We're building a gantry spray machine for coatings labs: a gun crosses over test panels and small flat parts lying on a table. Panels sprayed by hand never match, so labs can't compare paints. We're a start-up and want the first two machines with users soon, then 12 a year. Panels go up to 700 x 500 mm, with the gun at a steady 0.5 m/s over all of it. Recipes also call for fast moves at 3500 inches a minute (1482 mm/s) on both axes. It should return to a spot within 0.25 mm. Gun height (150 to 250 mm above the panel) and tilt (30 degrees either way) change once per job. The gun mount must carry 5 kg and the table 200 N. Labs' guns go on a 12.7 mm stud, with G1/4 ports for paint and air and G1/8 for the trigger.

It has to fit a booth space 1.7 m wide, 1.6 m deep and 2.0 m high, moving parts included but not the lines to the cabinet. Panels are loaded from the front. Keep it under 140 kg. The floor is concrete, up to 5 mm out of level, and we may drill it for M10 anchors. There's solvent vapour (Zone 1) and overspray everywhere. The lab supplies 230 V single phase, 6 bar air and paint at 1 bar. The control cabinet stands outside the booth and is someone else's job.

Aim for a build cost of 22,000 dollars without the cabinet. We have a general job shop with CNC mills and lathes, welding, sheet metal, saws and 3D printers. Within an hour's drive there are foundries, moulders, extruders, rubber and foam converters, joiners, platers and powder coaters, and the usual catalogue suppliers.

The designer's answer:

**An even coat over 700 x 500 mm**

The coat is even only where the gun's speed is steady. I limit acceleration in work to 3 m/s², so reaching 0.5 m/s takes 0.5² / (2 x 3) = 42 mm. A 700 mm panel therefore needs at least 784 mm of travel. I give the gun 950 x 650 mm between limit switches, over a board of 830 x 700 mm.

I could move the table under a fixed gun, but then up to 20 kg of loose, wet work is shaken at every turn. A flameproof paint robot would take most of the budget by itself. So the work lies still: two slides run front to back on a frame, a bridge with a third slide rides on them, and its carriage holds the gun. Height and tilt change once per job, so they are set by hand. That saves two flameproof motors.

**Frame**

A welded steel frame would need its slide seats machined after welding. In 3 mm tube it would also weigh some 35 kg more (about 17 m at 1.5 kg/m extra, plus the deeper top rails), which breaks the 140 kg limit. I use 6063 T-slot profile, sawn, drilled and tapped: 40 x 40 mm for legs and rails, 40 x 80 mm at the top. It needs no welding jig, and the slots take every later bracket.

All eight diagonals sit below the table. That leaves a front opening 1220 mm wide and 439 mm high above the board. The upper legs are then unbraced over 510 mm. With I about 100,000 mm⁴ and 29 N a leg in work, each bends 29 x 510³ / (3 x 70,000 x 100,000) = 0.18 mm, even if the top joint gives no help.

The table is a varnished 6 mm MDF board, cheap to replace, on two 25 mm bars and three rungs. With 200 N at its middle, a rung sees 22 MPa.

**One slide, used three times**

A ball screw of 20 mm lead would turn at 4446 rpm for 1482 mm/s, and 1.3 m of 20 mm screw whirls at roughly 1500. Toothed belts don't have that limit. I choose steel-corded AT5, 25 mm wide, on 30-tooth pulleys: 150 mm a turn.

The belt and a size 20 ball rail live inside one extruded housing, 56 x 74 mm. The three slides use 42 m a year, so one die serves them all. A rail and belt on the outside of a stock profile would need no die, but would stand open to overspray. The belt lies in the housing's mouth and leaves 4 mm open on each side; the ball blocks have wipers for what gets through.

The rail's seat and shoulder are milled in one cut. End blocks, saddles and belt holders are milled from 6061, because a dozen machines a year won't pay for casting patterns. Shafts are turned from 303 stainless and ground at the bearing seats. The end block's two bearing seats are bored in one pass, so they line up.

**Driving both ends of the bridge**

A single belt would let the bridge's far end lag. A motor on each side would mean a third flameproof servo. Instead the motor drives the left belt at the front, and a tube joins the two rear pulleys. In an emergency stop the tube carries half of 700 N at 23.9 mm radius, or 8.4 Nm. Over 986 mm, a 45 x 2.5 mm aluminium tube twists 0.002 rad, which is 0.05 mm at the belt. The jaw couplings at its ends give more than that, so the far end's lag is to be tested.

Both axes use the same 750 W, 2.4 Nm, 3000 rpm motor and 5:1 planetary gearhead. Top speed is 3000 / 5 x 150 mm = 90 m a minute, or 1.5 m/s. Rated pull is 2.4 x 5 x 0.95 / 0.0239 = 477 N. With payload the bridge is some 39 kg, so work needs 117 N, plus friction and a little for the turning parts.

The rest is for stopping. The drives may pull 700 N, equal to the belt's pretension, so no span goes slack and the tight one carries 1400 N against 1750 N for the cords. The coupling then sees 16.7 Nm, just above its 16 Nm rating but well under its 32 Nm peak.

The Y motor lies inward along the front rail. Pointing outward, it would make the machine 1.79 m wide. The X motor stands upright on the bridge's left end.

**Stops and a tall machine**

At top speed the bridge holds ½ x 39 x 1.482² = 43 J, and the turning parts some 10 J. Two hydraulic buffers of 31 J take that without any braking if they share it evenly. With the loaded carriage at the left end, beside the X motor, the left one gets about four fifths, or 42 J, which passes its rating. Under power it stops in 53 / 700 = 76 mm.

That stop would tip a loose frame: 700 N at 1.37 m is 960 Nm, against 110 kg x 9.81 x 0.48 m = 518 Nm of its own weight. Hence a floor bracket at each leg for the M10 anchors. In work the frame stands by itself: 39 x 4 x 1.37 = 214 Nm, against 71 x 9.81 x 0.48 = 334 Nm even without the bridge's weight.

**The rod**

The gun hangs on a 16 mm rod in two slit clamps. At its lowest, the nozzle is about 450 mm below the lower clamp. A hard carriage stop, near 43 m/s², puts 5 x 43 x 0.45 = 97 Nm on 402 mm³, or 240 MPa. Soft stainless bar would be at its yield, so the rod is quenched and tempered 42CrMo4, 650 MPa or more, chromed against paint and wear. Cross pins stop it at both ends of its 200 mm range, so a loosened clamp can't drop the gun on the panel.

**Vapour, cables and hoses**

Motors are explosion-proof, wired through 1/2 NPT conduit with sealing fittings and flameproof plugs. Limit and reference switches are intrinsically safe; each axis gathers them in a gasketed box. Four tubes and an earth wire run inside 24 mm hoses to the carriage, then down the rod to the gun: 6 mm tube for paint and trigger, 8 mm for the two spray airs. The lab's air works the gun's own piston, so there is no electric valve at the nozzle. Hoses rest on folded 5052 sheet, with edge strips where cables leave the trough. An earth lug bonds the frame.

**Assembly and service**

Front and rear panels are built flat, stood up and joined by the side rails; then come upper legs, top rails and table. Slides are built on the bench. The left one sits on two dowels. The right one is tightened while the bridge runs end to end, which sets it parallel. Drives, gun, hoses and cables follow, and floor brackets go on after levelling. Belts are tensioned at the saddles with shims, without opening the end blocks.

**Check against the brief**

- Panel 700 x 500 mm at a steady 0.5 m/s: met. Tilted 30 degrees at 250 mm, the gun's aim falls up to 90 mm short of the front or rear edge of a panel in the middle, so the panel is shifted that far the way the gun points. That takes 500 + 2 x 90 = 680 mm, and the board is 700 mm deep; on 620 mm the panel would hang 30 mm over. Speed is steady from 379 mm left to 477 mm right of the middle. The gun passes the board's left edge by only 6 mm, so panels belong midway between left and right.
- 1482 mm/s: met. On X, speeding up and braking take 1.482² / 3 = 0.732 m of 940 mm. On Y, 640 mm of usable travel at 3 m/s² would peak at 1.39 m/s, and about 3.5 m/s² would only just reach it. So fast moves on Y, with the gun shut, run at 4 m/s², which takes 1.482² / 4 = 0.549 m and leaves the rest for smooth starts and stops; 39 x 4 = 156 N is well within the rated pull. Whether the frame stays calm enough is to be tested.
- Return within 0.25 mm: to be tested. With 5 kg at its lowest setting the rod also bends about 0.9 mm while accelerating, and recovers at steady speed.
- Height: met, 130 to 330 mm over the board. Tilt: met, 45 degrees each way, though the fully raised gun clears the top rails' underside by under 7 mm.
- 5 kg on the gun mount: met in work and in a braked stop, where 240 MPa doubled by swing is 480 against 650. A runaway carriage on its 12 mm buffer slows at 1.482² / (2 x 0.012) = 92 m/s², which puts about 510 MPa in the rod before any swing; that is to be tested. However short the stop, the rod has only the gun's ½ x 5 x 1.482² = 5.5 J to take up: √(6 x 210,000 x 3217 x 5500 / 450) = 223,000 Nmm, or about 555 MPa against 650. Fully raised, only 250 mm hangs free and the same sum gives 743 MPa, which is too much: the rod must be thicker, unless the swing worked out for the buffer's real stroke stays below 650. A safe end to a runaway is missed: the buffers are too weak if the motor still pushes, so all must become M20 with 15 mm stroke and at least 58 J. The bridge then brings 43 + 700 x 0.015 = 54 J, plus some 10 J in the turning parts, and with carriage and motor at its end the left one takes about four fifths of that, or 51 J. The stop blocks grow with them, and so do the housings, as the rear Y buffers already end 7 mm from their pulleys.
- 200 N on the table: met for strength. The rung's 22 MPa compares with some 170 for 6063-T6; in mid-bay, a 200 mm strip of board alone sees 200 x 378 / 4 / 1200 = 16 MPa, against about 23 for MDF. The board's sag with everything in one bay is to be tested.
- Space: met, about 1.54 m wide, 1.4 m deep with the cable loops at the rear, and 1.79 m high with the rod raised, in 1.7 x 1.6 x 2.0 m.
- Mass: estimated at 110 to 121 kg, so met; weigh the first one.
- Floor: met, feet adjust 3 mm down and 6 mm up.
- Gun fittings: met, 12.7 mm stud, G1/4 and G1/8 elbows. 230 V: met, 2000 / 230 = 8.7 A on a 10 A breaker.
- Air and paint: not shown. An 8 mm tube loses 0.8 of the 6 bar at 255 l/min, and paint has a 4 mm bore at 1 bar; both flows must be worked out for the labs' guns and thickest paint.
- Zone 1: parts chosen for it; the assembly's approval and earth resistance are to be tested.
- First two machines soon: not shown; delivery times of the housing's die and the motors must be asked.
- 22,000 dollars: not costed, so the parts must be priced before release. One slide design, the link tube, stock profile and hand settings serve it.

One weak spot remains: the Y switches trip 40 mm before the stops, less than the 76 mm that braking takes; the X switches trip 30 mm before, and the carriage needs (18 + 10) / 700 = 40 mm. A runaway at top speed ends on the buffers, so this stays open until the larger ones are drawn.

**Runaways: still to be drawn**

The model that follows still has the 31 J buffers, and they hold up its release. An M20 buffer doesn't fit in their place: above the stop block's 8 mm foot and 5 mm screw heads it needs 33 mm in all, and there are 31 mm between the rail's seat and the belt holder. What has to be worked out is a stop block with its screws clear of the buffer and enough wall around the thread, then the length of the Y housings, and whether the raised rod must be thicker for the new buffers' stroke.

design.py (build123d, millimetres) builds the pieces and their assembly, and ends with product, the parts list, where each made piece names the folder of its shop programs. Its other words: bodies: what moves as one, the first standing still; joins: how the copies of a body hold; joints: a tree, each at 0 in the pose drawn; stops: copies that meet at the end of a range; couples: gears, screws, belts and cables; followers: pushed along until they touch; springs: their two ends; cables: drawn only; order: each copy with the way it comes from, and how far; show: about six seconds of the product at work; carries: the load of its use; yearly: how many are made in a year; spec: the ratings, loads, sizes and flows of such a product; drives: what moves each axis; tools: tool points with their payload. Part 1 of 4:

FILE: design.py
"""Horizontal gantry spray painter: a T-slot frame, two Y slides, an X slide on the bridge, and a gun on a hand-set rod."""

import math
from collections import defaultdict
from functools import cache
from typing import NamedTuple

from build123d import *


X, Y, Z = Vector(1, 0, 0), Vector(0, 1, 0), Vector(0, 0, 1)
SIDES = (-1, 1)
BASE = (Align.CENTER, Align.CENTER, Align.MIN)
CUT = Mode.SUBTRACT

# Metric threads: pitch and clearance hole
PITCH = {3: 0.5, 4: 0.7, 5: 0.8, 6: 1.0, 8: 1.25, 12: 1.5, 14: 1.5}
CLEAR = {3: 3.4, 4: 4.5, 5: 5.5, 6: 6.6, 8: 9.0}


class Slot(NamedTuple):
    """A T-slot: its mouth, the lip over the nut, the width inside, the straight part's depth and the whole depth."""
    mouth: float
    lip: float
    inside: float
    straight: float
    depth: float


class Holes(NamedTuple):
    """A pattern of like holes. depth is that of the full diameter; point 180 leaves a flat floor."""
    spots: list
    along: Vector
    d: float
    depth: float
    tap: float = 0
    thread: float = 0
    point: float = 118
    sink: float = 0
    ream: bool = False


def tapped(spots, along, size, thread, depth=None):
    """Tapped holes, drilled three pitches past the thread unless a depth is given."""
    return Holes(spots, along, round(size - PITCH[size] + 0.01, 1), depth or thread + 3 * PITCH[size], size, thread)


def grid(xs, ys, zs):
    return [(x, y, z) for x in xs for y in ys for z in zs]


def both(size):
    return (-size, size)


# ---------------------------------------------------------------- frame
PROFILE, SMALL_PROFILE = 40, 25  # T-slot profiles 40 x 40 and 40 x 80 with slot 8, and 25 x 25 with slot 6
HALF = PROFILE / 2
SLOT_8, SLOT_6 = Slot(8.2, 4.3, 20.4, 8.3, 12.8), Slot(6.4, 2.2, 14, 4, 8)
CORE_8, CORE_6, KEY_HOLE = 6.8, 5, 7
FRAME_WIDTH, FRAME_DEPTH, FRAME_TOP = 1300, 1000, 1210
LEG_X, LEG_Y = FRAME_WIDTH / 2 - HALF, FRAME_DEPTH / 2 - HALF
LEG_FOOT, SPLICE_Z, LEG_TOP = 20, 620, FRAME_TOP - 2 * PROFILE
LOW_Z, MID_Z, SIDE_Z, TOP_Z = 48, SPLICE_Z - HALF, SPLICE_Z + PROFILE, FRAME_TOP - PROFILE
LOWER_LEG, UPPER_LEG = SPLICE_Z - LEG_FOOT, LEG_TOP - SPLICE_Z
CROSS_RAIL, SIDE_RAIL, POST = FRAME_WIDTH - 2 * PROFILE, FRAME_DEPTH - 2 * PROFILE, MID_Z - LOW_Z - PROFILE
LONG_RUN, SHORT_RUN, BRACE_GRIP = 470, 410, 8  # the braces stand at 45 degrees
CLIP_T, CORE_THREAD = 2, 23  # end fasteners
STRIP_L, STRIP_W, STRIP_T = 160, 36, 4
STRIP_STATIONS = (-60, -20, 20, 60)
NUT_W, NUT_T, NUT_BAR, NUT_BAR_SET = 16, 6, 150, -40  # a set screw keeps each nut bar up in the lower leg
GUSSET, GUSSET_W, GUSSET_T, GUSSET_HOLE = 58, 38, 8, 34
END_PLATE_T = 5
FOOT_L, FOOT_W, FOOT_T = 70, 60, 8
ANCHOR_H, ANCHOR_OUT, ANCHOR_T, ANCHOR_SCREWS = 160, 60, 4, (85, 135)  # floor brackets, slotted for levelling
ANCHOR_HOLE, ANCHOR_HOLE_AT = 11, 42  # for the site's M10 floor anchors, which hold the frame down when the bridge brakes at the current limit
EARTH_X, LUG_T, RING_T, RING_END = -265, 4, 0.8, 24

# ---------------------------------------------------------------- table
TABLE_WIDTH, TABLE_DEPTH, TABLE_FRONT, BOARD_T = 830, 700, -425, 6  # the nozzle passes the left and right edges; the depth lets a 500 mm panel shift 90 mm either way for a tilted gun
TABLE_Y = TABLE_FRONT + TABLE_DEPTH / 2
BEARER_X, BEARER_TOP, BEARER_GRIP = 315, SPLICE_Z + PROFILE, 25
BRACKET_T, BRACKET_TAB, BRACKET_GRIP = 20, 6, 38
BRACKET_SCREWS = (-46, 14)
BAR_Y, BAR_Z = (TABLE_DEPTH - SMALL_PROFILE) / 2, BEARER_TOP + SMALL_PROFILE / 2
RUNG = TABLE_DEPTH - 2 * SMALL_PROFILE
RUNG_STATIONS = (-(TABLE_WIDTH - SMALL_PROFILE) / 2, 0, (TABLE_WIDTH - SMALL_PROFILE) / 2)
BOARD_SCREW_X = 380

# ---------------------------------------------------------------- belt slide, one design for all three
# A slide's own axes: x along the travel, y along the pulley shafts, z toward the saddle, from the pulleys' centre line.
SLIDE_W, SLIDE_BACK, SLIDE_FACE, SLIDE_WALL, SLIDE_LIP, SLIDE_MOUTH = 56, -48, 26, 4, 3, 33
SIDE = SLIDE_W / 2
RAIL_SEAT, RAIL_WEB = -12, 8
RIDGE_W, SHOULDER_H, SEAT_STOCK = 28, 3, 0.5  # the rail's seat and its reference shoulder are milled in one cut
PORT_Y, PORT_ZS = 21.5, (-22, -42)
GROOVE_Z, GROOVE_W, GROOVE_DEPTH = -32, 12.2, 4  # locates the switches, which stand proud so that the flag clears their leads
SWITCH_LEAD, SWITCH_CABLE, LEAD_GROOVE_W = 3.5, 5, 3.4  # the leads are pressed into a narrow groove in its floor
GROOVE_FLOOR = SIDE - GROOVE_DEPTH
LEAD_FLOOR = GROOVE_FLOOR - SWITCH_LEAD
RAIL_W, RAIL_H, RAIL_GRIP, RAIL_PITCH = 20, 15.5, 7, 60  # size 20 low-profile ball guide
BLOCK_L, BLOCK_W, BLOCK_TOP, BLOCK_X, BLOCK_HOLES = 66, 42, RAIL_SEAT + 28, 34, 16
TEETH, BELT_PITCH, BELT_W, BELT_BACK = 30, 5, 25, 1.5  # AT5 belt: 150 mm a pulley turn; its cords bear 1750 N, twelve teeth 850 N at top speed
PULLEY_D, PULLEY_W, PULLEY_BORE, PULLEY_HUB, PULLEY_PLAY = 46.5, 26, 17, 20, 0.05  # its hubs lie between the bearings' inner rings
RIM_D, RIM_T = 50, 1.5  # the flanges that guide the belt
GAP_W, GAP_DEPTH, FLANK_ANGLE = 3.7, 1.2, 25  # AT5 tooth gap
PITCH_RADIUS = TEETH * BELT_PITCH / math.tau
BELT_Z = PULLEY_D / 2
BEARING_BORE, BEARING_D, BEARING_W, BEARING_IN = 15, 32, 9, 15  # 6002-2RS
BEARING_OUT = BEARING_IN + BEARING_W
BEARING_SEAT, JOURNAL = BEARING_D + 0.01, BEARING_BORE + 0.01  # H7 for the standing outer ring, k5 for the turning inner one
CIRCLIP_D, CIRCLIP_GROOVE = 33.7, 1.3  # DIN 472 32 x 1.2
COUPLING_D, COUPLING_L, COUPLING_HUB, COUPLING_SCREW, COUPLING_IN = 30, 35, 11, 10.5, 32  # size 14 jaw coupling
STUB_D, STUB_END = 14, COUPLING_IN + COUPLING_HUB
KEY_W, KEY_SUNK, KEY_PROUD, PULLEY_KEY, STUB_KEY, STUB_KEY_AT = 5, 3, 2.3, 20, 14, 35  # DIN 6885 keys
SHAFT_SLIP, WIDE_PRESS, LEAD_IN = 0.02, 0.08, 0.5  # play of a pulley on its ground shaft, and interference of the turned caps
END_L, END_H, END_SINK = 88, 96, 20
POCKET_W, POCKET_H, POCKET_DEPTH, POCKET_R = 32, 60, 71, 9.5
ADAPTER_HOLE_X, ADAPTER_HOLE_Z, MAST_HOLE = 18, 34.5, 12  # the adapter's screws pass midway between pocket and housing screws; they only pull, the spigot takes the shear
CAP_D, CAP_RIM, CAP_PLUG, FACE_SCREW = 36, 1.5, 2.5, 20
SADDLE_L, SADDLE_W, SADDLE_TOP, WING_Z = 154, 92, 48, SLIDE_FACE + 1
SOLE_W, SOLE_TOP, SOLE_GRIP, NECK_W, CHANNEL_W = 46, 22, 3, 31, 26
NOSE_Z, NOSE_T, SOLE_CORNER = 5, 8, 4.2  # the saddle's noses reach down past the ball blocks and take the buffers' blow
LOAD_X, LOAD_Y, BRIDGE_HOLE_X = 60, 28, 30
DRAW_Y, DRAW_Z, DRAW_GRIP, FLAG_HOLE = 38, 37.5, 22, 8
HOLDER_L, HOLDER_KEEL, HOLDER_SKIRT, HOLDER_CHANNEL, HOLDER_TOP = 41, 19, 14, 28, SADDLE_TOP - 1
SHIM_T = 3  # picked from 0 to 5 to give the belt 700 N, as much as the peak pull, and to square the bridge
HELD_TEETH, TOOTH_W, TOOTH_H, TOOTH_SPAN, TOOTH_CORNER = 8, 3.6, 1.3, 27.6, 1.5  # grooves for the belt's teeth
CLAMP_W, CLAMP_T, CLAMP_HOLE_X, CLAMP_HOLE_Y, BELT_SQUEEZE = 54, 7, 12, 20, 0.2
STOP_L, STOP_H, STOP_T, STOP_FOOT, STOP_HOLE_XS, STOP_HOLE_Y, RAIL_SHORT = 44, 30, 16, 8, (21, 37), 5, 5
STOP_W, STOP_CORNER, STOP_REBATE = 30, 4.2, SHOULDER_H + 1  # its cheeks pass through the housing's mouth and stand clear of the rail's shoulder
BUFFER_D, BUFFER_L, BUFFER_Z, BUFFER_STROKE, BUFFER_SPARE = 14, 60, 9, 12, 0.5  # hydraulic, 31 J each: the bridge brings 43 J to two, the carriage 18 J to one
SWITCH_W, SWITCH_H, SWITCH_HOLES, SWITCH_GRIP, SWITCH_TAIL = 12, 8, (10, 26), 4, 34
SWITCH_FACE = GROOVE_FLOOR + SWITCH_H
FLAG_W, FLAG_GAP, HOME_OFFSET = 50, 2, 30  # the switches are sure to sense steel within 3.2, and the gap strays by 0.7


class Slide(NamedTuple):
    """A slide's housing length, where the saddle's middle is when it meets each stop block, and how far before that the limit switches trip."""
    length: float
    low: float
    high: float
    overtravel: float

    @property
    def pulley(self):
        return (self.length + END_L) / 2

    @property
    def rail(self):
        return self.high - self.low + SADDLE_L - 2 * RAIL_SHORT

    @property
    def middle(self):
        return (self.low + self.high) / 2

    @property
    def rail_holes(self):
        count = int((self.rail - 30) // RAIL_PITCH) + 1
        return [(k - (count - 1) / 2) * RAIL_PITCH for k in range(count)]

    @property
    def switches(self):
        """Each switch's face and the way its lead points: low limit, reference, high limit."""
        reach = FLAG_W / 2 - self.overtravel
        return [(self.low - reach, -1), (self.low - reach + HOME_OFFSET, 1), (self.high + reach, -1)]


Y_SLIDE, X_SLIDE = Slide(1080, -315, 415, 40), Slide(1320, -505, 505, 30)
Y_AXIS_Z = FRAME_TOP - SLIDE_BACK
SLIDE_BOLTS, BOLT_SINK, BOLT_SEAT, SAFETY_WASHER_T = (-400, 0, 400), 14, 13.3, 1.2  # the heads bear on the top side rail's core
SLIDE_DOWELS, DOWEL_D, DOWEL_L, DOWEL_PROUD = both(300), 8, 32, 5  # they stand in the left slide's slot; the right slide is set by running the bridge along

# ---------------------------------------------------------------- drives
ADAPTER_X, ADAPTER_Y, ADAPTER_L, ADAPTER_CORNER = 72, 84, 56, 14
ADAPTER_FLOOR, ADAPTER_PILOT, ADAPTER_MOUTH, ADAPTER_GRIP = 3, 2, 22, 15
GEAR_D, GEAR_BARREL, GEAR_L, GEAR_PILOT, GEAR_CIRCLE, GEAR_RATIO = 60, 56, 87, 40, 52, 5  # size 60 planetary gearhead
FLANGE, FLANGE_T, MOTOR_PILOT, MOTOR_CIRCLE, MOTOR_SHAFT = 80, 10, 70, 90, 19  # 80 mm servo flange
MOTOR_W, MOTOR_L, MOTOR_HUBS, HUB_FACE = 72, 237, (158, 210), 40
RATING_PLATE, RATING_PLATE_AT = (36, 40), 206
MOTOR_TORQUE, GEAR_EFFICIENCY, TOP_SPEED = 2.4, 0.95, 1482
BELT_LIMIT = 700  # N: the drives' current limit keeps the pull within the belts' pretension, 16.7 Nm at the coupling
LINK_D, LINK_WALL, PLUG_FLANGE, PLUG_SPIGOT, PLUG_STUB, PLUG_PIN = 45, 2.5, 8, 30, 25, 18  # the hubs slide back on the stubs to free the shaft
NECK_D, NECK_L, LINK_PIN = 22, 48, 5  # the necks keep the tube within the lathe's length
PLUG_FACE = LEG_X - COUPLING_IN - COUPLING_L + COUPLING_HUB - PLUG_STUB - NECK_L - PLUG_FLANGE

# ---------------------------------------------------------------- conduit, 1/2 NPT
PIPE_D, PIPE_BORE, PIPE_PITCH, PIPE_IN = 21.3, 15.8, 1.814, 10
FITTING_D, FITTING_FACE, OUTLET_D, OUTLET_FACE, SEAL_L = 27, 22, 66, 38, 80
UNION_L, UNION_HEX, UNION_THREAD, UNION_JOINT, UNION_COLLAR, UNION_SLEEVE = 33, 6, 30, 17, 3, 25.5  # three-piece unions on the motors' hubs
NOSE_D, NOSE_L, NOSE_BORE, SOCKET_HEX, PLUG_L = 23, 10, 18, 5, 32  # M23 motor connectors
CONNECTOR_L = SOCKET_HEX + PLUG_L
NIPPLES = {"Close nipple": 28, "Short nipple": 52, "Long nipple": 88, "Riser": 120}

# ---------------------------------------------------------------- bridge and carriage
BRIDGE_Y, CARRIAGE_X, SADDLE_BEHIND = -25, -37, 45
BRIDGE_Z = Y_AXIS_Z + SADDLE_TOP
BRIDGE_BACK = BRIDGE_Y - SLIDE_BACK
X_AXIS_Z = BRIDGE_Z + PROFILE + SIDE
ANGLE_LEG, ANGLE_T, ANGLE_L, ANGLE_HOLE = 80, 8, 84, 15
PLATE_W, PLATE_T, PLATE_L, PLATE_TOP = 160, 16, 172, X_AXIS_Z + 67
PLATE_SLOTS, PLATE_CORES = (-60, -20, 20, 60), (-40, 0, 40)
PLATE_NOTCH_W, PLATE_NOTCH_H = 7, 42  # the lower corners pass over the Y saddles
PLATE_FACE = BRIDGE_Y - SADDLE_TOP - PLATE_T
ROD_D, ROD_L, ROD_FOOT, ROD_OFF, ROD_FLATS, FLAT_L, STUD_UP = 16, 755, 885, 18, 12, 24, 12
ROD_Y, ROD_RANGE, ROD_CLAMP_ZS = PLATE_FACE - ROD_OFF, (-50, 150), (1279, 1426)  # fully raised, the gun passes under the top rails at any tilt
ROD_CLAMP_H, ROD_CLAMP_W, ROD_BOSS, ROD_EAR, PINCH_Y, SLIT, ROD_BORE = 16, 56, 24, 8, 14, 2, 16.03
STOP_PIN, STOP_PIN_L = 4, 24
STOP_PIN_ZS = (ROD_CLAMP_ZS[0] - (ROD_CLAMP_H + STOP_PIN) / 2 - ROD_RANGE[1], ROD_CLAMP_ZS[1] + (ROD_CLAMP_H + STOP_PIN) / 2 - ROD_RANGE[0])
CLIP_H, CLIP_R, CLIP_BACK, CLIP_EYE, CLIP_EYE_D = 16, 14, 18, 23, 19
CLIP_Z, BUNDLE_OFF, TIE_Z = 1069, 6, 1338
INSERT_D, INSERT_L = 6, 8  # a brass M5 heat-set insert takes the tube guide's set screw
STUD_D, STUD_L, STUD_NECK, STUD_TAIL, STUD_THREAD, STUD_BORE = 12.7, 38, 8, 28, 17, 8.1
GUN_OFF, GUN_D, GUN_FLAT, GUN_TILT, NEEDLE_LIFT, NOZZLE = 49, 42, 19, 45, 3, -26
GUN_Z = ROD_FOOT + STUD_UP
G_QUARTER, G_EIGHTH, ELBOW_OFF, ELBOW_UP = 13.16, 9.73, 12, 24
TUBE_D, AIR_TUBE_D = 6, 8  # each 8 mm tube carries 255 l/min over 6 m for 0.8 bar
GUN_PORTS = {"paint": (-Y, 0, G_QUARTER), "atomising air": (X, 8, G_QUARTER), "fan air": (-X, 25, G_QUARTER), "trigger air": (Y, 25, G_EIGHTH)}
ELBOWS = {"paint": "Paint elbow", "atomising air": "Air elbow", "fan air": "Air elbow", "trigger air": "Trigger elbow"}

# ---------------------------------------------------------------- hose ways and junction boxes
HOSE_D, POWER_D, FEEDBACK_D, SQUEEZE = 24, 14, 12, 1
HOSE_CLAMP_L, HOSE_CLAMP_W, HOSE_CLAMP_H, HOSE_CLAMP_HOLE = 56, 54, 28, 21.5
X_HOSE_Y, TRAY_CLAMP_X, ARM_CLAMP_X, TRAY_STATIONS = BRIDGE_BACK + 34, -335, -57, (-450, 0, 450)
TRAY_Z, TROUGH_Z, TROUGH_Y, TROUGH_STATIONS, TROUGH_CLAMP_Y = BRIDGE_Z + 2, FRAME_TOP - 4, 205, (60, 400), 15
EDGING_L, EDGING_DEPTH, EDGING_WALL, EDGING_GAP = 106, 7, 1.2, 1.8  # the cables run over these strips, whose jaws spring onto both ends of the trough's floor
MAST_CLAMP, ARM_X = 120, -40
LEAD_CLAMP_H, LEAD_LANES = 18, {"power": (-8.5, POWER_D), "feedback": (8, FEEDBACK_D)}
LANES = {"hose": (52, HOSE_D), "power": (74, POWER_D), "feedback": (90, FEEDBACK_D)}  # out from the frame's side
CABLE_CLAMP_L, CABLE_CLAMP_SPAN, CABLE_CLAMP_HOLES = 30, (28, 109), (34, 103)
BOX_L, BOX_W, BOX_H, BOX_FLOOR, BOX_LEDGE, LID_T = 96, 48, 32, 3, 12, 3
GASKET_T, GASKET_SQUEEZE, SEALING_WASHER_T = 1.5, 0.5, 1.6  # the gasket is closed-cell polyethylene foam, which bears thinners
BOX_ROOM, BOX_WELL, BOX_R = (80, 38), (56, 38), 5.5
BOX_MOUNT, BOX_GLAND_Y, BOX_GLAND_Z, LID_HOLE_X, LID_HOLE_Y = 15, 9.5, 22, 44, 19.5
CABLE_ENTRY, LEAD_ENTRIES = (-1, BOX_GLAND_Y), ((-1, -BOX_GLAND_Y), (1, BOX_GLAND_Y), (1, -BOX_GLAND_Y))  # the cabinet's cable; low limit, reference, high limit
PCB_L, PCB_W, PCB_T, PCB_R, PCB_HOLE_X, TERMINAL_X = 76, 35, 1.6, 5, 33, 22
X_BOX_X, Y_BOX_Y = -340, -125


class Folded(NamedTuple):
    """A bent sheet: the middle of its section (x, z), its thickness, its width along y and its inner radius."""
    path: list
    t: float
    width: float
    radius: float


SHEET_CORNER = 4
HOSE_TRAY = Folded([(1, 90), (1, 1), (67, 1), (67, 42)], 2, 1120, 2)
HOSE_TROUGH = Folded([(1, -32), (1, 1), (115, 1), (115, 34)], 2, 500, 2)
HOSE_ARM = Folded([(-2, 2), (34, 2), (34, 44), (176, 44)], 4, 100, 4)
HOSE_MAST = Folded([(2.5, -24), (2.5, 177.5), (160, 177.5), (160, 145)], 5, 60, 7.5)  # its end is turned down, so that the hose leaves over a bend
SWITCH_FLAG = Folded([(SADDLE_W / 2 + 1, 46), (SADDLE_W / 2 + 1, -6), (SWITCH_FACE + FLAG_GAP + 1, -6), (SWITCH_FACE + FLAG_GAP + 1, -40)], 2, FLAG_W, 2)


# ================================================================ sketches and features
def outline(points, voids=(), bores=()):
    """A sketch through points (x, y) or (x, y, corner radius), less polygonal voids and round bores (x, y, d)."""
    with BuildSketch() as sketch:
        Polygon(*[p[:2] for p in points], align=None)
        for x, y, r in (p for p in points if len(p) == 3):
            fillet(sketch.vertices().sort_by_distance((x, y, 0))[0], r)
        for void in voids:
            Polygon(*void, align=None, mode=CUT)
        for x, y, d in bores:
            with Locations((x, y)):
                Circle(d / 2, mode=CUT)
    return sketch.sketch


def rectangle(w, h, r=0, centre=(0, 0)):
    return [(centre[0] + sx * w / 2, centre[1] + sy * h / 2, *([r] if r else [])) for sx, sy in ((1, -1), (1, 1), (-1, 1), (-1, -1))]


def octagon(w, h, corner):
    return mirrored([(w / 2 - corner, -h / 2), (w / 2, corner - h / 2), (w / 2, h / 2 - corner), (w / 2 - corner, h / 2)])


def mirrored(half):
    """The right half of an outline, bottom to top, closed by its mirror image."""
    return half + [(-p[0], *p[1:]) for p in reversed(half)]


def turned(points, degrees, shift=(0, 0)):
    c, s = math.cos(math.radians(degrees)), math.sin(math.radians(degrees))
    return [(round(shift[0] + c * p[0] - s * p[1], 4), round(shift[1] + s * p[0] + c * p[1], 4), *p[2:]) for p in points]


def t_slot(slot, face):
    """A T-slot in the face x = face, in the order of an anticlockwise outline."""
    floor = slot.inside / 2 - (slot.depth - slot.straight)
    half = [(0, slot.mouth / 2), (slot.lip, slot.mouth / 2), (slot.lip, slot.inside / 2), (slot.straight, slot.inside / 2), (slot.depth, floor)]
    return [(face - deep, -y) for deep, y in half] + [(face - deep, y) for deep, y in reversed(half)]


def rib(sheet):
    """The section of a bent sheet, with its inner and outer radii."""
    path, sides = [Vector(x, z) for x, z in sheet.path], {1: [], -1: []}
    lefts = [Z.cross((b - a).normalized()) for a, b in zip(path, path[1:])]
    for k, p in enumerate(path):
        before, after = lefts[max(k - 1, 0)], lefts[min(k, len(lefts) - 1)]
        turn = round(before.cross(after).Z)
        for side in sides:
            q = p + (before + after if turn else after) * (side * sheet.t / 2)
            sides[side].append((q.X, q.Y, *([sheet.radius + sheet.t * (turn != side)] if turn else [])))
    return sides[-1] + sides[1][::-1]


def lathe(points, mode=Mode.ADD):
    """Revolves the outline (radius, z) about the z axis."""
    revolve(Plane.XZ * outline(points), Axis.Z, mode=mode)


def drill(patterns):
    for h in patterns:
        with Locations(*[Plane(spot, z_dir=h.along) for spot in h.spots]):
            Cylinder(h.d / 2, h.depth, align=BASE, mode=CUT)
            if h.tap:
                Cylinder(h.tap / 2, h.thread, align=BASE, mode=CUT)
            if h.sink:
                Cone(h.sink / 2, 0, h.sink / 2, align=BASE, mode=CUT)
            if h.point < 180:
                with Locations((0, 0, h.depth)):
                    Cone(h.d / 2, 0, h.d / 2 / math.tan(math.radians(h.point / 2)), align=BASE, mode=CUT)


def barrel(start, along, d, length, mode=Mode.ADD):
    with Locations(Plane(start, z_dir=along)):
        Cylinder(d / 2, length, align=BASE, mode=mode)


def block(xs, ys, zs, mode=Mode.ADD):
    with Locations((min(xs), min(ys), min(zs))):
        Box(abs(xs[1] - xs[0]), abs(ys[1] - ys[0]), abs(zs[1] - zs[0]), align=Align.MIN, mode=mode)


def keyseat(d, z, length):
    """A keyseat with round ends in the +x side of a shaft along z."""
    with BuildSketch(Plane((d / 2 - KEY_SUNK, 0, z), x_dir=Z, z_dir=X)) as seat:
        SlotOverall(length, KEY_W)
    extrude(seat.sketch, KEY_W, dir=X, mode=CUT)


def prism(section, height, holes=()):
    """A section (outline, voids, bores) along z from 0, with its holes."""
    with BuildPart() as piece:
        extrude(outline(*section), height, dir=Z)
        drill(holes)
    return piece.part


def bent(sheet, holes):
    with BuildPart() as piece:
        extrude(Plane.XZ * outline(rib(sheet)), sheet.width / 2, both=True)
        for x, z in (sheet.path[0], sheet.path[-1]):
            fillet([piece.edges().sort_by_distance((x, y, z))[0] for y in both(sheet.width / 2)], SHEET_CORNER)
        drill(holes)
    return piece.part


# ================================================================ frame and table
CORNER_VOID = [(12.2, 12.2), (18.2, 12.2), (18.2, 16.5), (16.5, 18.2), (12.2, 18.2)]
PROFILE_SIDE = t_slot(SLOT_8, HALF) + [(HALF, HALF, 4)]
QUARTERS = (0, 90, 180, 270)
SECTION_40 = ([p for a in QUARTERS for p in turned(PROFILE_SIDE, a)], [turned(CORNER_VOID, a) for a in QUARTERS], [(0, 0, CORE_8)])
DEEP_HALF = turned(t_slot(SLOT_8, HALF), 0, (0, -HALF)) + turned(PROFILE_SIDE, 0, (0, HALF)) + turned(PROFILE_SIDE, 90, (0, HALF))
SECTION_80 = (
    DEEP_HALF + turned(DEEP_HALF, 180),
    [turned(CORNER_VOID, a, (0, HALF if a < 180 else -HALF)) for a in QUARTERS] + [mirrored([(5.7, -12.8), (10.7, -7.8), (18, -7.8), (18, 7.8), (10.7, 7.8), (5.7, 12.8)])],
    [(0, y, CORE_8) for y in both(HALF)],
)
SECTION_25 = ([p for a in QUARTERS for p in turned(t_slot(SLOT_6, SMALL_PROFILE / 2) + [(SMALL_PROFILE / 2, SMALL_PROFILE / 2, 1.5)], a)], [], [(0, 0, CORE_6)])


def tapped_ends(length, cores=(0,), size=8, thread=CORE_THREAD, ends=(0, 1)):
    return [tapped(grid([0], cores, [end * length]), Z * (1 - 2 * end), size, thread) for end in ends]


def key_holes(along, stations, across=(0,), half=HALF, d=KEY_HOLE):
    """Holes right through a profile; through the 7 mm ones a key reaches an end fastener."""
    return Holes([tuple(-along * half + Z.cross(along) * a + Z * z) for a in across for z in stations], along, d, 2 * half + 1)


LOWER_LEG_HOLES = [key_holes(X, [LOW_Z - LEG_FOOT, MID_Z - LEG_FOOT]), key_holes(Y, [LOW_Z - LEG_FOOT]), *tapped_ends(LOWER_LEG, ends=[0])]
UPPER_LEG_HOLES = [key_holes(Y, [SIDE_Z - SPLICE_Z]), *tapped_ends(UPPER_LEG, ends=[1])]
CROSS_RAIL_HOLES = [key_holes(X, [CROSS_RAIL / 2]), *tapped_ends(CROSS_RAIL)]
SIDE_RAIL_HOLES = tapped_ends(SIDE_RAIL)
POST_HOLES = tapped_ends(POST)
TOP_RAIL_HOLES = [key_holes(X, [HALF, FRAME_WIDTH - HALF], both(HALF)), key_holes(Y, [HALF, FRAME_WIDTH - HALF], half=PROFILE), *tapped_ends(FRAME_WIDTH, both(HALF), thread=14)]
SLIDE_BOLT_HOLES = [
    Holes(spots := grid([0], [PROFILE], [SIDE_RAIL / 2 + y for y in SLIDE_BOLTS]), -Y, BOLT_SINK, BOLT_SEAT, point=180),
    Holes(spots, -Y, CLEAR[8], 2 * PROFILE + 1),
]
TOP_SIDE_RAIL_HOLES = [Holes(grid([0], [-PROFILE], [SIDE_RAIL / 2 + y for y in SLIDE_DOWELS]), Y, DOWEL_D, DOWEL_L, ream=True), *tapped_ends(SIDE_RAIL, both(HALF))]
BEARER_HOLES = [
    key_holes(Y, [HALF, FRAME_DEPTH - HALF], d=CLEAR[6]),
    Holes(grid([0], [-HALF], [HALF, FRAME_DEPTH - HALF]), Y, 11, PROFILE - BEARER_GRIP, point=180),
]
TABLE_BAR_HOLES = [key_holes(X, [TABLE_WIDTH / 2 + x for x in RUNG_STATIONS], half=SMALL_PROFILE / 2, d=CLEAR[6])]
TABLE_RUNG_HOLES = tapped_ends(RUNG, size=6, thread=18)


@cache
def make_lower_leg():
    return prism(SECTION_40, LOWER_LEG, LOWER_LEG_HOLES)


@cache
def make_upper_leg():
    return prism(SECTION_40, UPPER_LEG, UPPER_LEG_HOLES)


@cache
def make_cross_rail():
    return prism(SECTION_40, CROSS_RAIL, CROSS_RAIL_HOLES)


@cache
def make_side_rail():
    return prism(SECTION_40, SIDE_RAIL, SIDE_RAIL_HOLES)


@cache
def make_post():
    return prism(SECTION_40, POST, POST_HOLES)


@cache
def make_top_rail():
    return prism(SECTION_80, FRAME_WIDTH, TOP_RAIL_HOLES)


@cache
def make_top_side_rail():
    return prism(SECTION_80, SIDE_RAIL, SLIDE_BOLT_HOLES + TOP_SIDE_RAIL_HOLES)


@cache
def make_bearer():
    return prism(SECTION_40, FRAME_DEPTH, BEARER_HOLES)


@cache
def make_table_bar():
    return prism(SECTION_25, TABLE_WIDTH, TABLE_BAR_HOLES)


@cache
def make_table_rung():
    return prism(SECTION_25, RUNG, TABLE_RUNG_HOLES)


def brace_seats(run):
    """Where a brace's two screws bear, and the way each head points: square to the mitre, on the profile's core."""
    return [(Z * end * (run / 2 - BRACE_GRIP) * math.sqrt(2), (X - Z * end).normalized()) for end in SIDES]


def brace_holes(run):
    above = SMALL_PROFILE
    return [h for seat, up in brace_seats(run) for h in (
        Holes([tuple(seat + up * above)], -up, 11, above, point=180),
        Holes([tuple(seat)], -up, CLEAR[6], BRACE_GRIP + 0.5, point=180))]


def brace(run):
    half = run / math.sqrt(2)
    with BuildPart() as piece:
        extrude(outline(*SECTION_25), half + SMALL_PROFILE, both=True)
        for end in SIDES:
            split(bisect_by=Plane((0, 0, end * half), z_dir=(1, 0, -end)))
        drill(brace_holes(run))
    return piece.part


@cache
def make_long_brace():
    return brace(LONG_RUN)


@cache
def make_short_brace():
    return brace(SHORT_RUN)


STRIP_SHAPE = (rectangle(STRIP_L, STRIP_W, 3), [], [(x, 0, CLEAR[8]) for x in STRIP_STATIONS])
END_PLATE_SHAPE = (rectangle(PROFILE, 2 * PROFILE, 4), [], [(0, y, CLEAR[8]) for y in both(HALF)])
FOOT_SHAPE = (rectangle(FOOT_L, FOOT_W, 8), [], [])
FOOT_HOLES = [Holes([(0, 0, 0)], Z, 8.4, FOOT_T + 1, sink=17.92)]
NUT_BAR_SECTION = (rectangle(NUT_T, NUT_W, centre=(-NUT_T / 2, 0)), [], [])
NUT_BAR_HOLES = [tapped(grid([0], [0], [NUT_BAR / 2 + z for z in STRIP_STATIONS]), -X, 8, NUT_T + 3), tapped([(0, 0, NUT_BAR / 2 + NUT_BAR_SET)], -X, 5, NUT_T + 2)]
BOARD_SHAPE = (rectangle(TABLE_WIDTH, TABLE_DEPTH, 4), [], [])
BOARD_HOLES = [Holes(grid(both(BOARD_SCREW_X), both(BAR_Y), [BOARD_T]), -Z, CLEAR[4], BOARD_T + 0.2, point=180, sink=8.96)]


@cache
def make_joining_strip():
    return prism(STRIP_SHAPE, STRIP_T)


@cache
def make_end_plate():
    return prism(END_PLATE_SHAPE, END_PLATE_T)


@cache
def make_foot_plate():
    return prism(FOOT_SHAPE, FOOT_T, FOOT_HOLES)


@cache
def make_nut_bar():
    return prism(NUT_BAR_SECTION, NUT_BAR, NUT_BAR_HOLES)


@cache
def make_table_board():
    """Its faces, edges and holes are sealed with clear matt two-pack varnish."""
    return prism(BOARD_SHAPE, BOARD_T, BOARD_HOLES)


# A table bracket holds the bar down on its bearer: x points outward, y up from the bearer's top, z toward the tab that holds the bar.
BRACKET_INNER, BRACKET_OUTER, BRACKET_STEP, BRACKET_TOP, BRACKET_SHOULDER, BRACKET_FOOT = -65, HALF + BRACKET_GRIP, 40, 22, -4, -42
BRACKET_OUTLINE = [
    (BRACKET_INNER, BRACKET_TOP, 2), (BRACKET_INNER, 0, 2), (HALF, 0, 3.5), (HALF, BRACKET_FOOT), (BRACKET_OUTER, BRACKET_FOOT, 2),
    (BRACKET_OUTER, BRACKET_SHOULDER, 2), (BRACKET_STEP, BRACKET_SHOULDER, 3.5), (BRACKET_STEP, BRACKET_TOP, 2),
]


def bracket_outline(hand):
    return [(hand * p[0], *p[1:]) for p in BRACKET_OUTLINE[::hand]]


def bracket_holes(hand):
    return [
        Holes(grid([hand * x for x in BRACKET_SCREWS], [BAR_Z - BEARER_TOP], [BRACKET_T]), -Z, CLEAR[4], BRACKET_TAB + 1),
        Holes([(hand * BRACKET_OUTER, -HALF, BRACKET_T / 2)], -X * hand, CLEAR[6], BRACKET_GRIP + 1),
    ]


def table_bracket(hand):
    with BuildPart() as piece:
        extrude(outline(bracket_outline(hand)), BRACKET_T, dir=Z)
        block(both(BRACKET_INNER), (BRACKET_SHOULDER, BRACKET_TOP), (0, BRACKET_T - BRACKET_TAB), CUT)
        drill(bracket_holes(hand))
    return piece.part


@cache
def make_right_table_bracket():
    return table_bracket(1)


@cache
def make_left_table_bracket():
    return table_bracket(-1)


# ================================================================ belt slide
GROOVE_HALF = [(GROOVE_FLOOR, LEAD_GROOVE_W / 2), (GROOVE_FLOOR, GROOVE_W / 2), (SIDE, GROOVE_W / 2)]
GROOVE = [(y, GROOVE_Z + side * z) for side in SIDES for y, z in [(LEAD_FLOOR, LEAD_GROOVE_W / 2), *GROOVE_HALF][::side]]
HOUSING_HALF = [
    (SIDE, SLIDE_BACK, 1.5), *GROOVE, (SIDE, SLIDE_FACE, 2), (SLIDE_MOUTH / 2, SLIDE_FACE), (SLIDE_MOUTH / 2, SLIDE_FACE - SLIDE_LIP),
    (SIDE - SLIDE_WALL, SLIDE_FACE - SLIDE_LIP), (SIDE - SLIDE_WALL, RAIL_SEAT - 4), (RIDGE_W / 2, RAIL_SEAT - 4),
]
RIDGE = [
    (RIDGE_W / 2 - 2, RAIL_SEAT + SEAT_STOCK), (SEAT_STOCK - RAIL_W / 2, RAIL_SEAT + SEAT_STOCK),
    (SEAT_STOCK - RAIL_W / 2, RAIL_SEAT + SHOULDER_H), (-RIDGE_W / 2, RAIL_SEAT + SHOULDER_H),
]
MILLED_SEAT = (-RAIL_W / 2, RIDGE_W / 2)
HOUSING_SECTION = (
    turned(t_slot(SLOT_8, -SLIDE_BACK), -90) + HOUSING_HALF + RIDGE + mirrored(HOUSING_HALF)[len(HOUSING_HALF):],
    [rectangle(32, 9.5, centre=(0, RAIL_SEAT - RAIL_WEB - 4.75)), *[rectangle(4.4, 10, centre=(y, -40.5)) for y in both(14.4)]],  # the belt returns through the wide void
    [(y, z, 4.2) for y in both(PORT_Y) for z in PORT_ZS],
)


def housing_holes(slide):
    seat = [(slide.middle + x, 0, RAIL_SEAT) for x in slide.rail_holes]
    seat += grid([limit + end * (SADDLE_L / 2 + x) for end, limit in zip(SIDES, (slide.low, slide.high)) for x in STOP_HOLE_XS], both(STOP_HOLE_Y), [RAIL_SEAT])
    switches = [(x + lead * hole, LEAD_FLOOR, GROOVE_Z) for x, lead in slide.switches for hole in SWITCH_HOLES]
    ports = [tapped(grid([end * slide.length / 2], both(PORT_Y), PORT_ZS), -X * end, 5, 15) for end in SIDES]
    return [tapped(seat, -Z, 5, RAIL_WEB + 2), tapped(switches, -Y, 3, 5.5), *ports]


def housing(slide):
    with BuildPart() as piece:
        extrude(Plane.YZ * outline(*HOUSING_SECTION), slide.length / 2, both=True)
        block(both(slide.length / 2), MILLED_SEAT, (RAIL_SEAT, RAIL_SEAT + SHOULDER_H), CUT)
        drill(housing_holes(slide))
    return piece.part


@cache
def make_y_housing():
    return housing(Y_SLIDE)


@cache
def make_x_housing():
    return housing(X_SLIDE)


END_OUTLINE = [(END_L / 2, -END_H / 2, 1.5), (END_L / 2, END_H / 2, 1.5), (-END_L / 2, END_H / 2, 1.5), (-END_L / 2, -END_H / 2, 1.5)]
END_FLANGE_HOLES = Holes(grid(both(ADAPTER_HOLE_X), [SIDE], both(ADAPTER_HOLE_Z)), -Y, CLEAR[5], SLIDE_W + 0.5)
END_PORT_HOLES = Holes(grid([-END_L / 2], both(PORT_Y), PORT_ZS), X, CLEAR[5], END_L - END_SINK + 0.5)
END_PORT_SINKS = Holes(grid([END_L / 2], both(PORT_Y), PORT_ZS), -X, 9, END_SINK, point=180)
END_MAST_HOLES = tapped(grid([0], both(MAST_HOLE), [-END_H / 2]), Z, 5, 11)
END_FACE_HOLES = tapped(grid([0], both(FACE_SCREW), [END_H / 2]), -Z, 5, 10)  # spare mounting holes, closed by screws against overspray


@cache
def make_end_block():
    """Carries one pulley on two bearings; its -x face goes against the housing."""
    with BuildPart() as piece:
        extrude(Plane.XZ * outline(END_OUTLINE), SIDE, both=True)
        barrel((0, -SIDE, 0), Y, BEARING_SEAT, SLIDE_W, CUT)
        for side in SIDES:
            barrel((0, side * BEARING_OUT, 0), Y * side, CIRCLIP_D, CIRCLIP_GROOVE, CUT)
            with Locations(Plane((0, side * SIDE, 0), z_dir=-Y * side)):
                Cone(BEARING_SEAT / 2 + LEAD_IN, BEARING_SEAT / 2, LEAD_IN, align=BASE, mode=CUT)
        extrude(Plane.YZ.offset(-END_L / 2) * outline(rectangle(POCKET_W, POCKET_H, POCKET_R)), POCKET_DEPTH, dir=X, mode=CUT)
        drill([END_FLANGE_HOLES, END_PORT_HOLES, END_PORT_SINKS, END_MAST_HOLES, END_FACE_HOLES])
    return piece.part


def stepped(*steps):
    """The half section of a shaft through steps (diameter, from, to), with a lead-in at the outer end of each."""
    points = [(0, steps[0][1])]
    for k, (d, start, end) in enumerate(steps):
        lead_start, lead_end = k == 0 or steps[k - 1][0] < d, k == len(steps) - 1 or steps[k + 1][0] < d
        edge = min([LEAD_IN, *(abs(d - other[0]) / 4 for other in steps[max(k - 1, 0):k + 2] if other[0] < d)])
        points += [(d / 2 - edge, start), (d / 2, start + edge)] if lead_start else [(d / 2, start)]
        points += [(d / 2, end - edge), (d / 2 - edge, end)] if lead_end else [(d / 2, end)]
    return points + [(0, steps[-1][2])]


IDLER_STEPS = [(JOURNAL, -BEARING_OUT, -BEARING_IN), (PULLEY_BORE - SHAFT_SLIP, -BEARING_IN, BEARING_IN), (JOURNAL, BEARING_IN, BEARING_OUT)]
DRIVE_STEPS = IDLER_STEPS + [(STUB_D, BEARING_OUT, STUB_END)]
IDLER_KEYSEATS = [(PULLEY_BORE, 0, PULLEY_KEY)]
DRIVE_KEYSEATS = IDLER_KEYSEATS + [(STUB_D, STUB_KEY_AT, STUB_KEY)]


def shaft(profile, keyseats, holes=()):
    with BuildPart() as piece:
        lathe(profile)
        for seat in keyseats:
            keyseat(*seat)
        drill(holes)
    return piece.part


@cache
def make_idler_shaft():
    return shaft(stepped(*IDLER_STEPS), IDLER_KEYSEATS)


@cache
def make_drive_shaft():
    return shaft(stepped(*DRIVE_STEPS), DRIVE_KEYSEATS)


CAP_PROFILE = stepped((BEARING_SEAT + WIDE_PRESS, -CAP_PLUG, 0), (CAP_D, 0, CAP_RIM))


@cache
def make_bore_cap():
    return shaft(CAP_PROFILE, [])


SADDLE_SOLE_HOLES = [
    Holes(spots := [(x + a, y, SADDLE_TOP) for x in both(BLOCK_X) for a in both(BLOCK_HOLES) for y in both(BLOCK_HOLES)], -Z, 10, SADDLE_TOP - BLOCK_TOP - SOLE_GRIP, point=180),
    Holes(spots, -Z, CLEAR[5], SADDLE_TOP - BLOCK_TOP + 0.5),
]
SADDLE_LOAD_HOLES = tapped(grid([-LOAD_X, BRIDGE_HOLE_X, LOAD_X], both(LOAD_Y), [SADDLE_TOP]), -Z, 6, 14.5)
SADDLE_SIDE_HOLES = [
    *[tapped(grid([end * SADDLE_L / 2], both(DRAW_Y), [DRAW_Z]), -X * end, 6, 15) for end in SIDES],
    tapped(grid(both(FLAG_HOLE), [SADDLE_W / 2], [DRAW_Z]), -Y, 4, 10),
]
CHANNEL = [(CHANNEL_W / 2, SADDLE_TOP), (CHANNEL_W / 2, BELT_Z - TOOTH_H)]
SOLE_POCKET = rectangle(SADDLE_L - 2 * NOSE_T, BLOCK_W + 12, SOLE_CORNER, (0, 6))  # open on one side; its other wall lies against the blocks' reference faces


@cache
def make_saddle():
    """Its sole is screwed to two ball blocks inside the housing; its neck rises through the slot on each side of the belt."""
    half = [(SOLE_W / 2, NOSE_Z), (SOLE_W / 2, SOLE_TOP), (NECK_W / 2, SOLE_TOP), (NECK_W / 2, WING_Z), (SADDLE_W / 2, WING_Z), (SADDLE_W / 2, SADDLE_TOP), *CHANNEL]
    with BuildPart() as piece:
        extrude(Plane.YZ * outline(mirrored(half)), SADDLE_L / 2, both=True)
        extrude(Plane.XY.offset(NOSE_Z) * outline(SOLE_POCKET), BLOCK_TOP - NOSE_Z, dir=Z, mode=CUT)
        drill([*SADDLE_SOLE_HOLES, SADDLE_LOAD_HOLES, *SADDLE_SIDE_HOLES])
    return piece.part


CLAMP_SEAT = HOLDER_TOP - CLAMP_T
HOLDER_TEETH = [HOLDER_L / 2 + (k - (HELD_TEETH - 1) / 2) * BELT_PITCH for k in range(HELD_TEETH)]
HOLDER_CLAMP_HOLES = tapped(grid([HOLDER_L / 2 + x for x in both(CLAMP_HOLE_X)], both(CLAMP_HOLE_Y), [CLAMP_SEAT]), -Z, 5, 8.5, 10)
HOLDER_DRAW_HOLES = [
    Holes(spots := grid([HOLDER_L], both(DRAW_Y), [DRAW_Z]), -X, CLEAR[6], HOLDER_L + 0.5),
    Holes(spots, -X, 11, HOLDER_L - DRAW_GRIP, point=180),
]


@cache
def make_belt_holder():
    """Takes eight teeth of one belt end; two screws draw it home on a shim against the saddle, which tensions the belt."""
    half = [
        (NECK_W / 2, HOLDER_KEEL), (NECK_W / 2, WING_Z), (SIDE + 1, WING_Z), (SIDE + 1, HOLDER_SKIRT), (SADDLE_W / 2, HOLDER_SKIRT), (SADDLE_W / 2, HOLDER_TOP),
        (CLAMP_W / 2 + 0.2, HOLDER_TOP), (CLAMP_W / 2 + 0.2, CLAMP_SEAT), (HOLDER_CHANNEL / 2, CLAMP_SEAT), (HOLDER_CHANNEL / 2, BELT_Z),
    ]
    with BuildPart() as piece:
        extrude(Plane.YZ * outline(mirrored(half)), HOLDER_L, dir=X)
        with BuildSketch(Plane.XY.offset(BELT_Z)):
            with Locations(*[(x, 0) for x in HOLDER_TEETH]):
                RectangleRounded(TOOTH_W, TOOTH_SPAN, TOOTH_CORNER)
        extrude(amount=-TOOTH_H, mode=CUT)
        drill([HOLDER_CLAMP_HOLES, *HOLDER_DRAW_HOLES])
    return piece.part


SHIM_H, SHIM_SLOT = 2 * (HOLDER_TOP - DRAW_Z), CLEAR[6] / 2
SHIM_SHAPE = (mirrored([
    (DRAW_Y - SHIM_SLOT, -SHIM_H / 2), (DRAW_Y - SHIM_SLOT, SHIM_SLOT, 3), (DRAW_Y + SHIM_SLOT, SHIM_SLOT, 3), (DRAW_Y + SHIM_SLOT, -SHIM_H / 2), (SADDLE_W / 2, -SHIM_H / 2), (SADDLE_W / 2, SHIM_H / 2, 1),
]), [], [])


@cache
def make_belt_shim():
    """Its open slots drop over the slackened draw screws."""
    return prism(SHIM_SHAPE, SHIM_T)


CLAMP_GRIP, TONGUE_Z = 3, BELT_Z + BELT_BACK - BELT_SQUEEZE
CLAMP_HOLES = [
    Holes(spots := grid(both(CLAMP_HOLE_X), both(CLAMP_HOLE_Y), [HOLDER_TOP]), -Z, CLEAR[5], CLAMP_T + 1),
    Holes(spots, -Z, 10, CLAMP_T - CLAMP_GRIP, point=180),
]


@cache
def make_belt_clamp():
    """Its tongue squeezes the belt's back, and keeps its teeth down in the holder."""
    with BuildPart() as piece:
        block(both(HOLDER_L / 2), both(CLAMP_W / 2), (CLAMP_SEAT, HOLDER_TOP))
        block(both(HOLDER_L / 2), both(BELT_W / 2), (TONGUE_Z, CLAMP_SEAT))
        drill(CLAMP_HOLES)
    return piece.part


STOP_OUTLINE = rectangle(STOP_L, STOP_W, 1, (STOP_L / 2, 0))
STOP_POCKET = rectangle(STOP_L, RAIL_W, STOP_CORNER, (STOP_T + STOP_L / 2, 0))  # open at the back, for the screws' heads and the buffer's case
STOP_HOLES = Holes(grid(STOP_HOLE_XS, both(STOP_HOLE_Y), [STOP_FOOT]), -Z, CLEAR[5], STOP_FOOT + 0.5)
STOP_BUFFER_HOLE = tapped([(0, 0, BUFFER_Z - RAIL_SEAT)], X, BUFFER_D, STOP_T + 3, STOP_T + 5)  # M14 x 1.5


@cache
def make_stop_block():
    """Carries a buffer; the saddle meets its face just before the buffer's stroke ends. Two cheeks brace the face against the foot."""
    with BuildPart() as piece:
        extrude(outline(STOP_OUTLINE), STOP_H, dir=Z)
        extrude(Plane.XY.offset(STOP_FOOT) * outline(STOP_POCKET), STOP_H, dir=Z, mode=CUT)
        for side in SIDES:
            block((0, STOP_L), (side * RAIL_W / 2, side * STOP_W / 2), (0, STOP_REBATE), CUT)
        drill([STOP_HOLES, STOP_BUFFER_HOLE])
    return piece.part


FLAG_HOLES = [Holes(grid([SADDLE_W / 2], both(FLAG_HOLE), [DRAW_Z]), X, CLEAR[4], SWITCH_FLAG.t, point=180)]


@cache
def make_switch_flag():
    return bent(SWITCH_FLAG, FLAG_HOLES)


# ================================================================ drive line
def bolt_circle(d, z):
    return grid(both(d / math.sqrt(8)), both(d / math.sqrt(8)), [z])


ADAPTER_OUTLINE = octagon(ADAPTER_X, ADAPTER_Y, ADAPTER_CORNER)
ADAPTER_GEAR_HOLES = Holes(bolt_circle(GEAR_CIRCLE, ADAPTER_L), -Z, CLEAR[5], ADAPTER_GRIP + 1)
ADAPTER_GEAR_SINKS = Holes(bolt_circle(GEAR_CIRCLE, 0), Z, 9, ADAPTER_L - ADAPTER_GRIP, point=180)
ADAPTER_BLOCK_HOLES = tapped(grid(both(ADAPTER_HOLE_X), both(ADAPTER_HOLE_Z), [0]), Z, 5, 17)
HUB_STATIONS = [COUPLING_IN - SIDE + COUPLING_HUB / 2, COUPLING_IN - SIDE + COUPLING_L - COUPLING_HUB / 2]
ADAPTER_KEY_HOLES = [  # in line with the coupling's clamp screws
    Holes(grid([-ADAPTER_X / 2], [-COUPLING_SCREW], HUB_STATIONS), X, 6, 23),
    Holes(grid([-COUPLING_SCREW], [ADAPTER_Y / 2], HUB_STATIONS), -Y, 6, 29),
]
ADAPTER_SPIGOT = BEARING_SEAT - 0.04


@cache
def make_gearhead_adapter():
    """Piloted in the end block's bore at one end and on the gearhead at the other; the coupling turns inside it."""
    spigot, room = ADAPTER_SPIGOT / 2, GEAR_PILOT / 2
    with BuildPart() as piece:
        extrude(outline(ADAPTER_OUTLINE), ADAPTER_L, dir=Z)
        lathe([(0, -ADAPTER_PILOT), (spigot - LEAD_IN, -ADAPTER_PILOT), (spigot, LEAD_IN - ADAPTER_PILOT), (spigot, 0), (0, 0)])
        lathe([(0, -ADAPTER_PILOT), (ADAPTER_MOUTH / 2, -ADAPTER_PILOT), (ADAPTER_MOUTH / 2, ADAPTER_FLOOR), (room, ADAPTER_FLOOR),
               (room, ADAPTER_L - LEAD_IN), (room + LEAD_IN, ADAPTER_L), (0, ADAPTER_L)], CUT)
        drill([ADAPTER_GEAR_HOLES, ADAPTER_GEAR_SINKS, ADAPTER_BLOCK_HOLES, *ADAPTER_KEY_HOLES])
    return piece.part


LINK_BORE, LINK_SEAT = LINK_D - 2 * LINK_WALL + 1, PLUG_SPIGOT + 2

LINK_HOLES = [Holes(grid([0], [-LINK_D / 2], both(PLUG_FACE - PLUG_PIN)), Y, LINK_PIN, LINK_D + 1)]
NECK_END = PLUG_FLANGE + NECK_L
PLUG_PLAY = 0.06  # a plug slides in on retaining compound, and is turned until the spring pin's holes line up
PLUG_PROFILE = stepped((LINK_BORE - PLUG_PLAY, -PLUG_SPIGOT, 0), (LINK_D, 0, PLUG_FLANGE), (NECK_D, PLUG_FLANGE, NECK_END), (STUB_D, NECK_END, NECK_END + PLUG_STUB))
PLUG_KEYSEATS = [(STUB_D, NECK_END + PLUG_STUB - 8, STUB_KEY)]
PLUG_HOLLOW = Holes([(0, 0, -PLUG_SPIGOT)], Z, 25, 26)
PLUG_HOLES = [Holes([(0, -LINK_D / 2, -PLUG_PIN)], Y, LINK_PIN, LINK_D + 1)]


@cache
def make_link_tube():
    """Joins the two rear pulleys, so that both ends of the bridge are pulled alike."""
    with BuildPart() as piece:
        Cylinder(LINK_D / 2, 2 * PLUG_FACE)
        Cylinder(LINK_D / 2 - LINK_WALL, 2 * PLUG_FACE, mode=CUT)
        for end in SIDES:
            barrel((0, 0, end * PLUG_FACE), -Z * end, LINK_BORE, LINK_SEAT, CUT)
            with Locations(Plane((0, 0, end * PLUG_FACE), z_dir=-Z * end)):
                Cone(LINK_BORE / 2 + LEAD_IN, LINK_BORE / 2, LEAD_IN, align=BASE, mode=CUT)
        drill(LINK_HOLES)
    return piece.part


@cache
def make_link_plug():
    return shaft(PLUG_PROFILE, PLUG_KEYSEATS, [PLUG_HOLLOW, *PLUG_HOLES])


# ================================================================ bridge, carriage and rod
@cache
def make_bridge_support():
    return prism(SECTION_40, X_SLIDE.length)


ANGLE_SECTION = ([(0, 0), (ANGLE_LEG, 0), (ANGLE_LEG, ANGLE_T), (ANGLE_T, ANGLE_T), (ANGLE_T, ANGLE_LEG), (0, ANGLE_LEG)], [], [])
ANGLE_WALL_HOLES = Holes(grid([0], [HALF, X_AXIS_Z - BRIDGE_Z], [ANGLE_L / 2 + z for z in both(ANGLE_HOLE)]), X, CLEAR[8], ANGLE_T + 1)
ANGLE_FOOT_HOLES = Holes(grid([SADDLE_BEHIND + SLIDE_BACK + x for x in (BRIDGE_HOLE_X, LOAD_X)], [0], [ANGLE_L / 2 + z for z in both(LOAD_Y)]), Y, CLEAR[6], ANGLE_T + 1)


@cache
def make_bridge_bracket():
    return prism(ANGLE_SECTION, ANGLE_L, [ANGLE_WALL_HOLES, ANGLE_FOOT_HOLES])


PLATE_SECTION = (
    [p for x in PLATE_SLOTS for p in turned(t_slot(SLOT_8, 0), -90, (x, 0))] + [(PLATE_W / 2, 0, 3), (PLATE_W / 2, PLATE_T, 1), (-PLATE_W / 2, PLATE_T, 1), (-PLATE_W / 2, 0, 3)],
    [],
    [(x, PLATE_T / 2, CORE_6) for x in PLATE_CORES],
)
PLATE_SPOTS = grid(both(LOAD_X), [0], [PLATE_L - PLATE_TOP + X_AXIS_Z + z for z in both(LOAD_Y)])
PLATE_HOLES = [Holes(PLATE_SPOTS, Y, 11, 7), Holes(PLATE_SPOTS, Y, CLEAR[6], PLATE_T + 1), tapped(grid(PLATE_CORES[:2], [PLATE_T / 2], [PLATE_L]), -Z, 6, 16)]


@cache
def make_carriage_plate():
    with BuildPart() as piece:
        extrude(outline(*PLATE_SECTION), PLATE_L, dir=Z)
        for side in SIDES:
            block((side * (PLATE_W / 2 - PLATE_NOTCH_W), side * PLATE_W / 2), (0, PLATE_T), (0, PLATE_NOTCH_H), CUT)
        drill(PLATE_HOLES)
    return piece.part


ROD_CLAMP_NOSE = -PINCH_Y - 7
ROD_CLAMP_OUTLINE = mirrored([(ROD_BOSS / 2, ROD_CLAMP_NOSE, 2), (ROD_BOSS / 2, ROD_OFF - ROD_EAR, 2.6), (ROD_CLAMP_W / 2, ROD_OFF - ROD_EAR, 1), (ROD_CLAMP_W / 2, ROD_OFF)])
ROD_CLAMP_BORE = Holes([(0, 0, ROD_CLAMP_H)], -Z, ROD_BORE, ROD_CLAMP_H + 1, sink=ROD_D + 2 * LEAD_IN, ream=True)
ROD_CLAMP_HOLES = [
    Holes(grid(both(HALF), [ROD_OFF], [ROD_CLAMP_H / 2]), -Y, CLEAR[6], ROD_EAR + 1),
    Holes([(-ROD_BOSS / 2, -PINCH_Y, ROD_CLAMP_H / 2)], X, CLEAR[5], ROD_BOSS / 2 - SLIT / 2 + 0.2),
    tapped([(ROD_BOSS / 2, -PINCH_Y, ROD_CLAMP_H / 2)], -X, 5, ROD_BOSS / 2 + 1),
]


@cache
def make_rod_clamp():
    with BuildPart() as piece:
        extrude(outline(ROD_CLAMP_OUTLINE), ROD_CLAMP_H, dir=Z)
        drill([ROD_CLAMP_BORE, *ROD_CLAMP_HOLES])
        block(both(SLIT / 2), (ROD_CLAMP_NOSE, 0), (0, ROD_CLAMP_H), CUT)
    return piece.part


ROD_HOLES = [
    Holes([(-ROD_FLATS / 2, 0, STUD_UP)], X, STUD_BORE, ROD_FLATS + 1),
    Holes(grid([0], [-ROD_D / 2], [z - ROD_FOOT for z in STOP_PIN_ZS]), Y, STOP_PIN, ROD_D + 1, ream=True),
]


@cache
def make_gun_rod():
    with BuildPart() as piece:
        Cylinder(ROD_D / 2, ROD_L, align=BASE)
        for side in SIDES:
            block((side * ROD_FLATS / 2, side * ROD_D), both(ROD_D), (0, FLAT_L), CUT)
        drill(ROD_HOLES)
    return piece.part


CLIP_OUTLINE = [(CLIP_EYE + CLIP_R, -CLIP_R, 12), (CLIP_EYE + CLIP_R, CLIP_R, 12), (-CLIP_BACK, CLIP_R, 10), (-CLIP_BACK, -CLIP_R, 10)]
CLIP_BORES = [Holes([(0, 0, CLIP_H)], -Z, ROD_BORE, CLIP_H + 1, ream=True), Holes([(CLIP_EYE, 0, CLIP_H)], -Z, CLIP_EYE_D, CLIP_H + 1, sink=CLIP_EYE_D + 2 * LEAD_IN)]
CLIP_INSERT_HOLE = Holes([(-CLIP_BACK, 0, CLIP_H / 2)], X, INSERT_D, 13)


@cache
def make_tube_guide():
    """Gathers the four tubes and the earth wire at the rod."""
    return prism((CLIP_OUTLINE,), CLIP_H, [*CLIP_BORES, CLIP_INSERT_HOLE])


STUD_PROFILE = stepped((STUD_NECK, -STUD_TAIL, 0), (STUD_D, 0, STUD_L))  # 1/2 inch gun stud with an M8 tail


@cache
def make_gun_stud():
    return shaft(STUD_PROFILE, [])
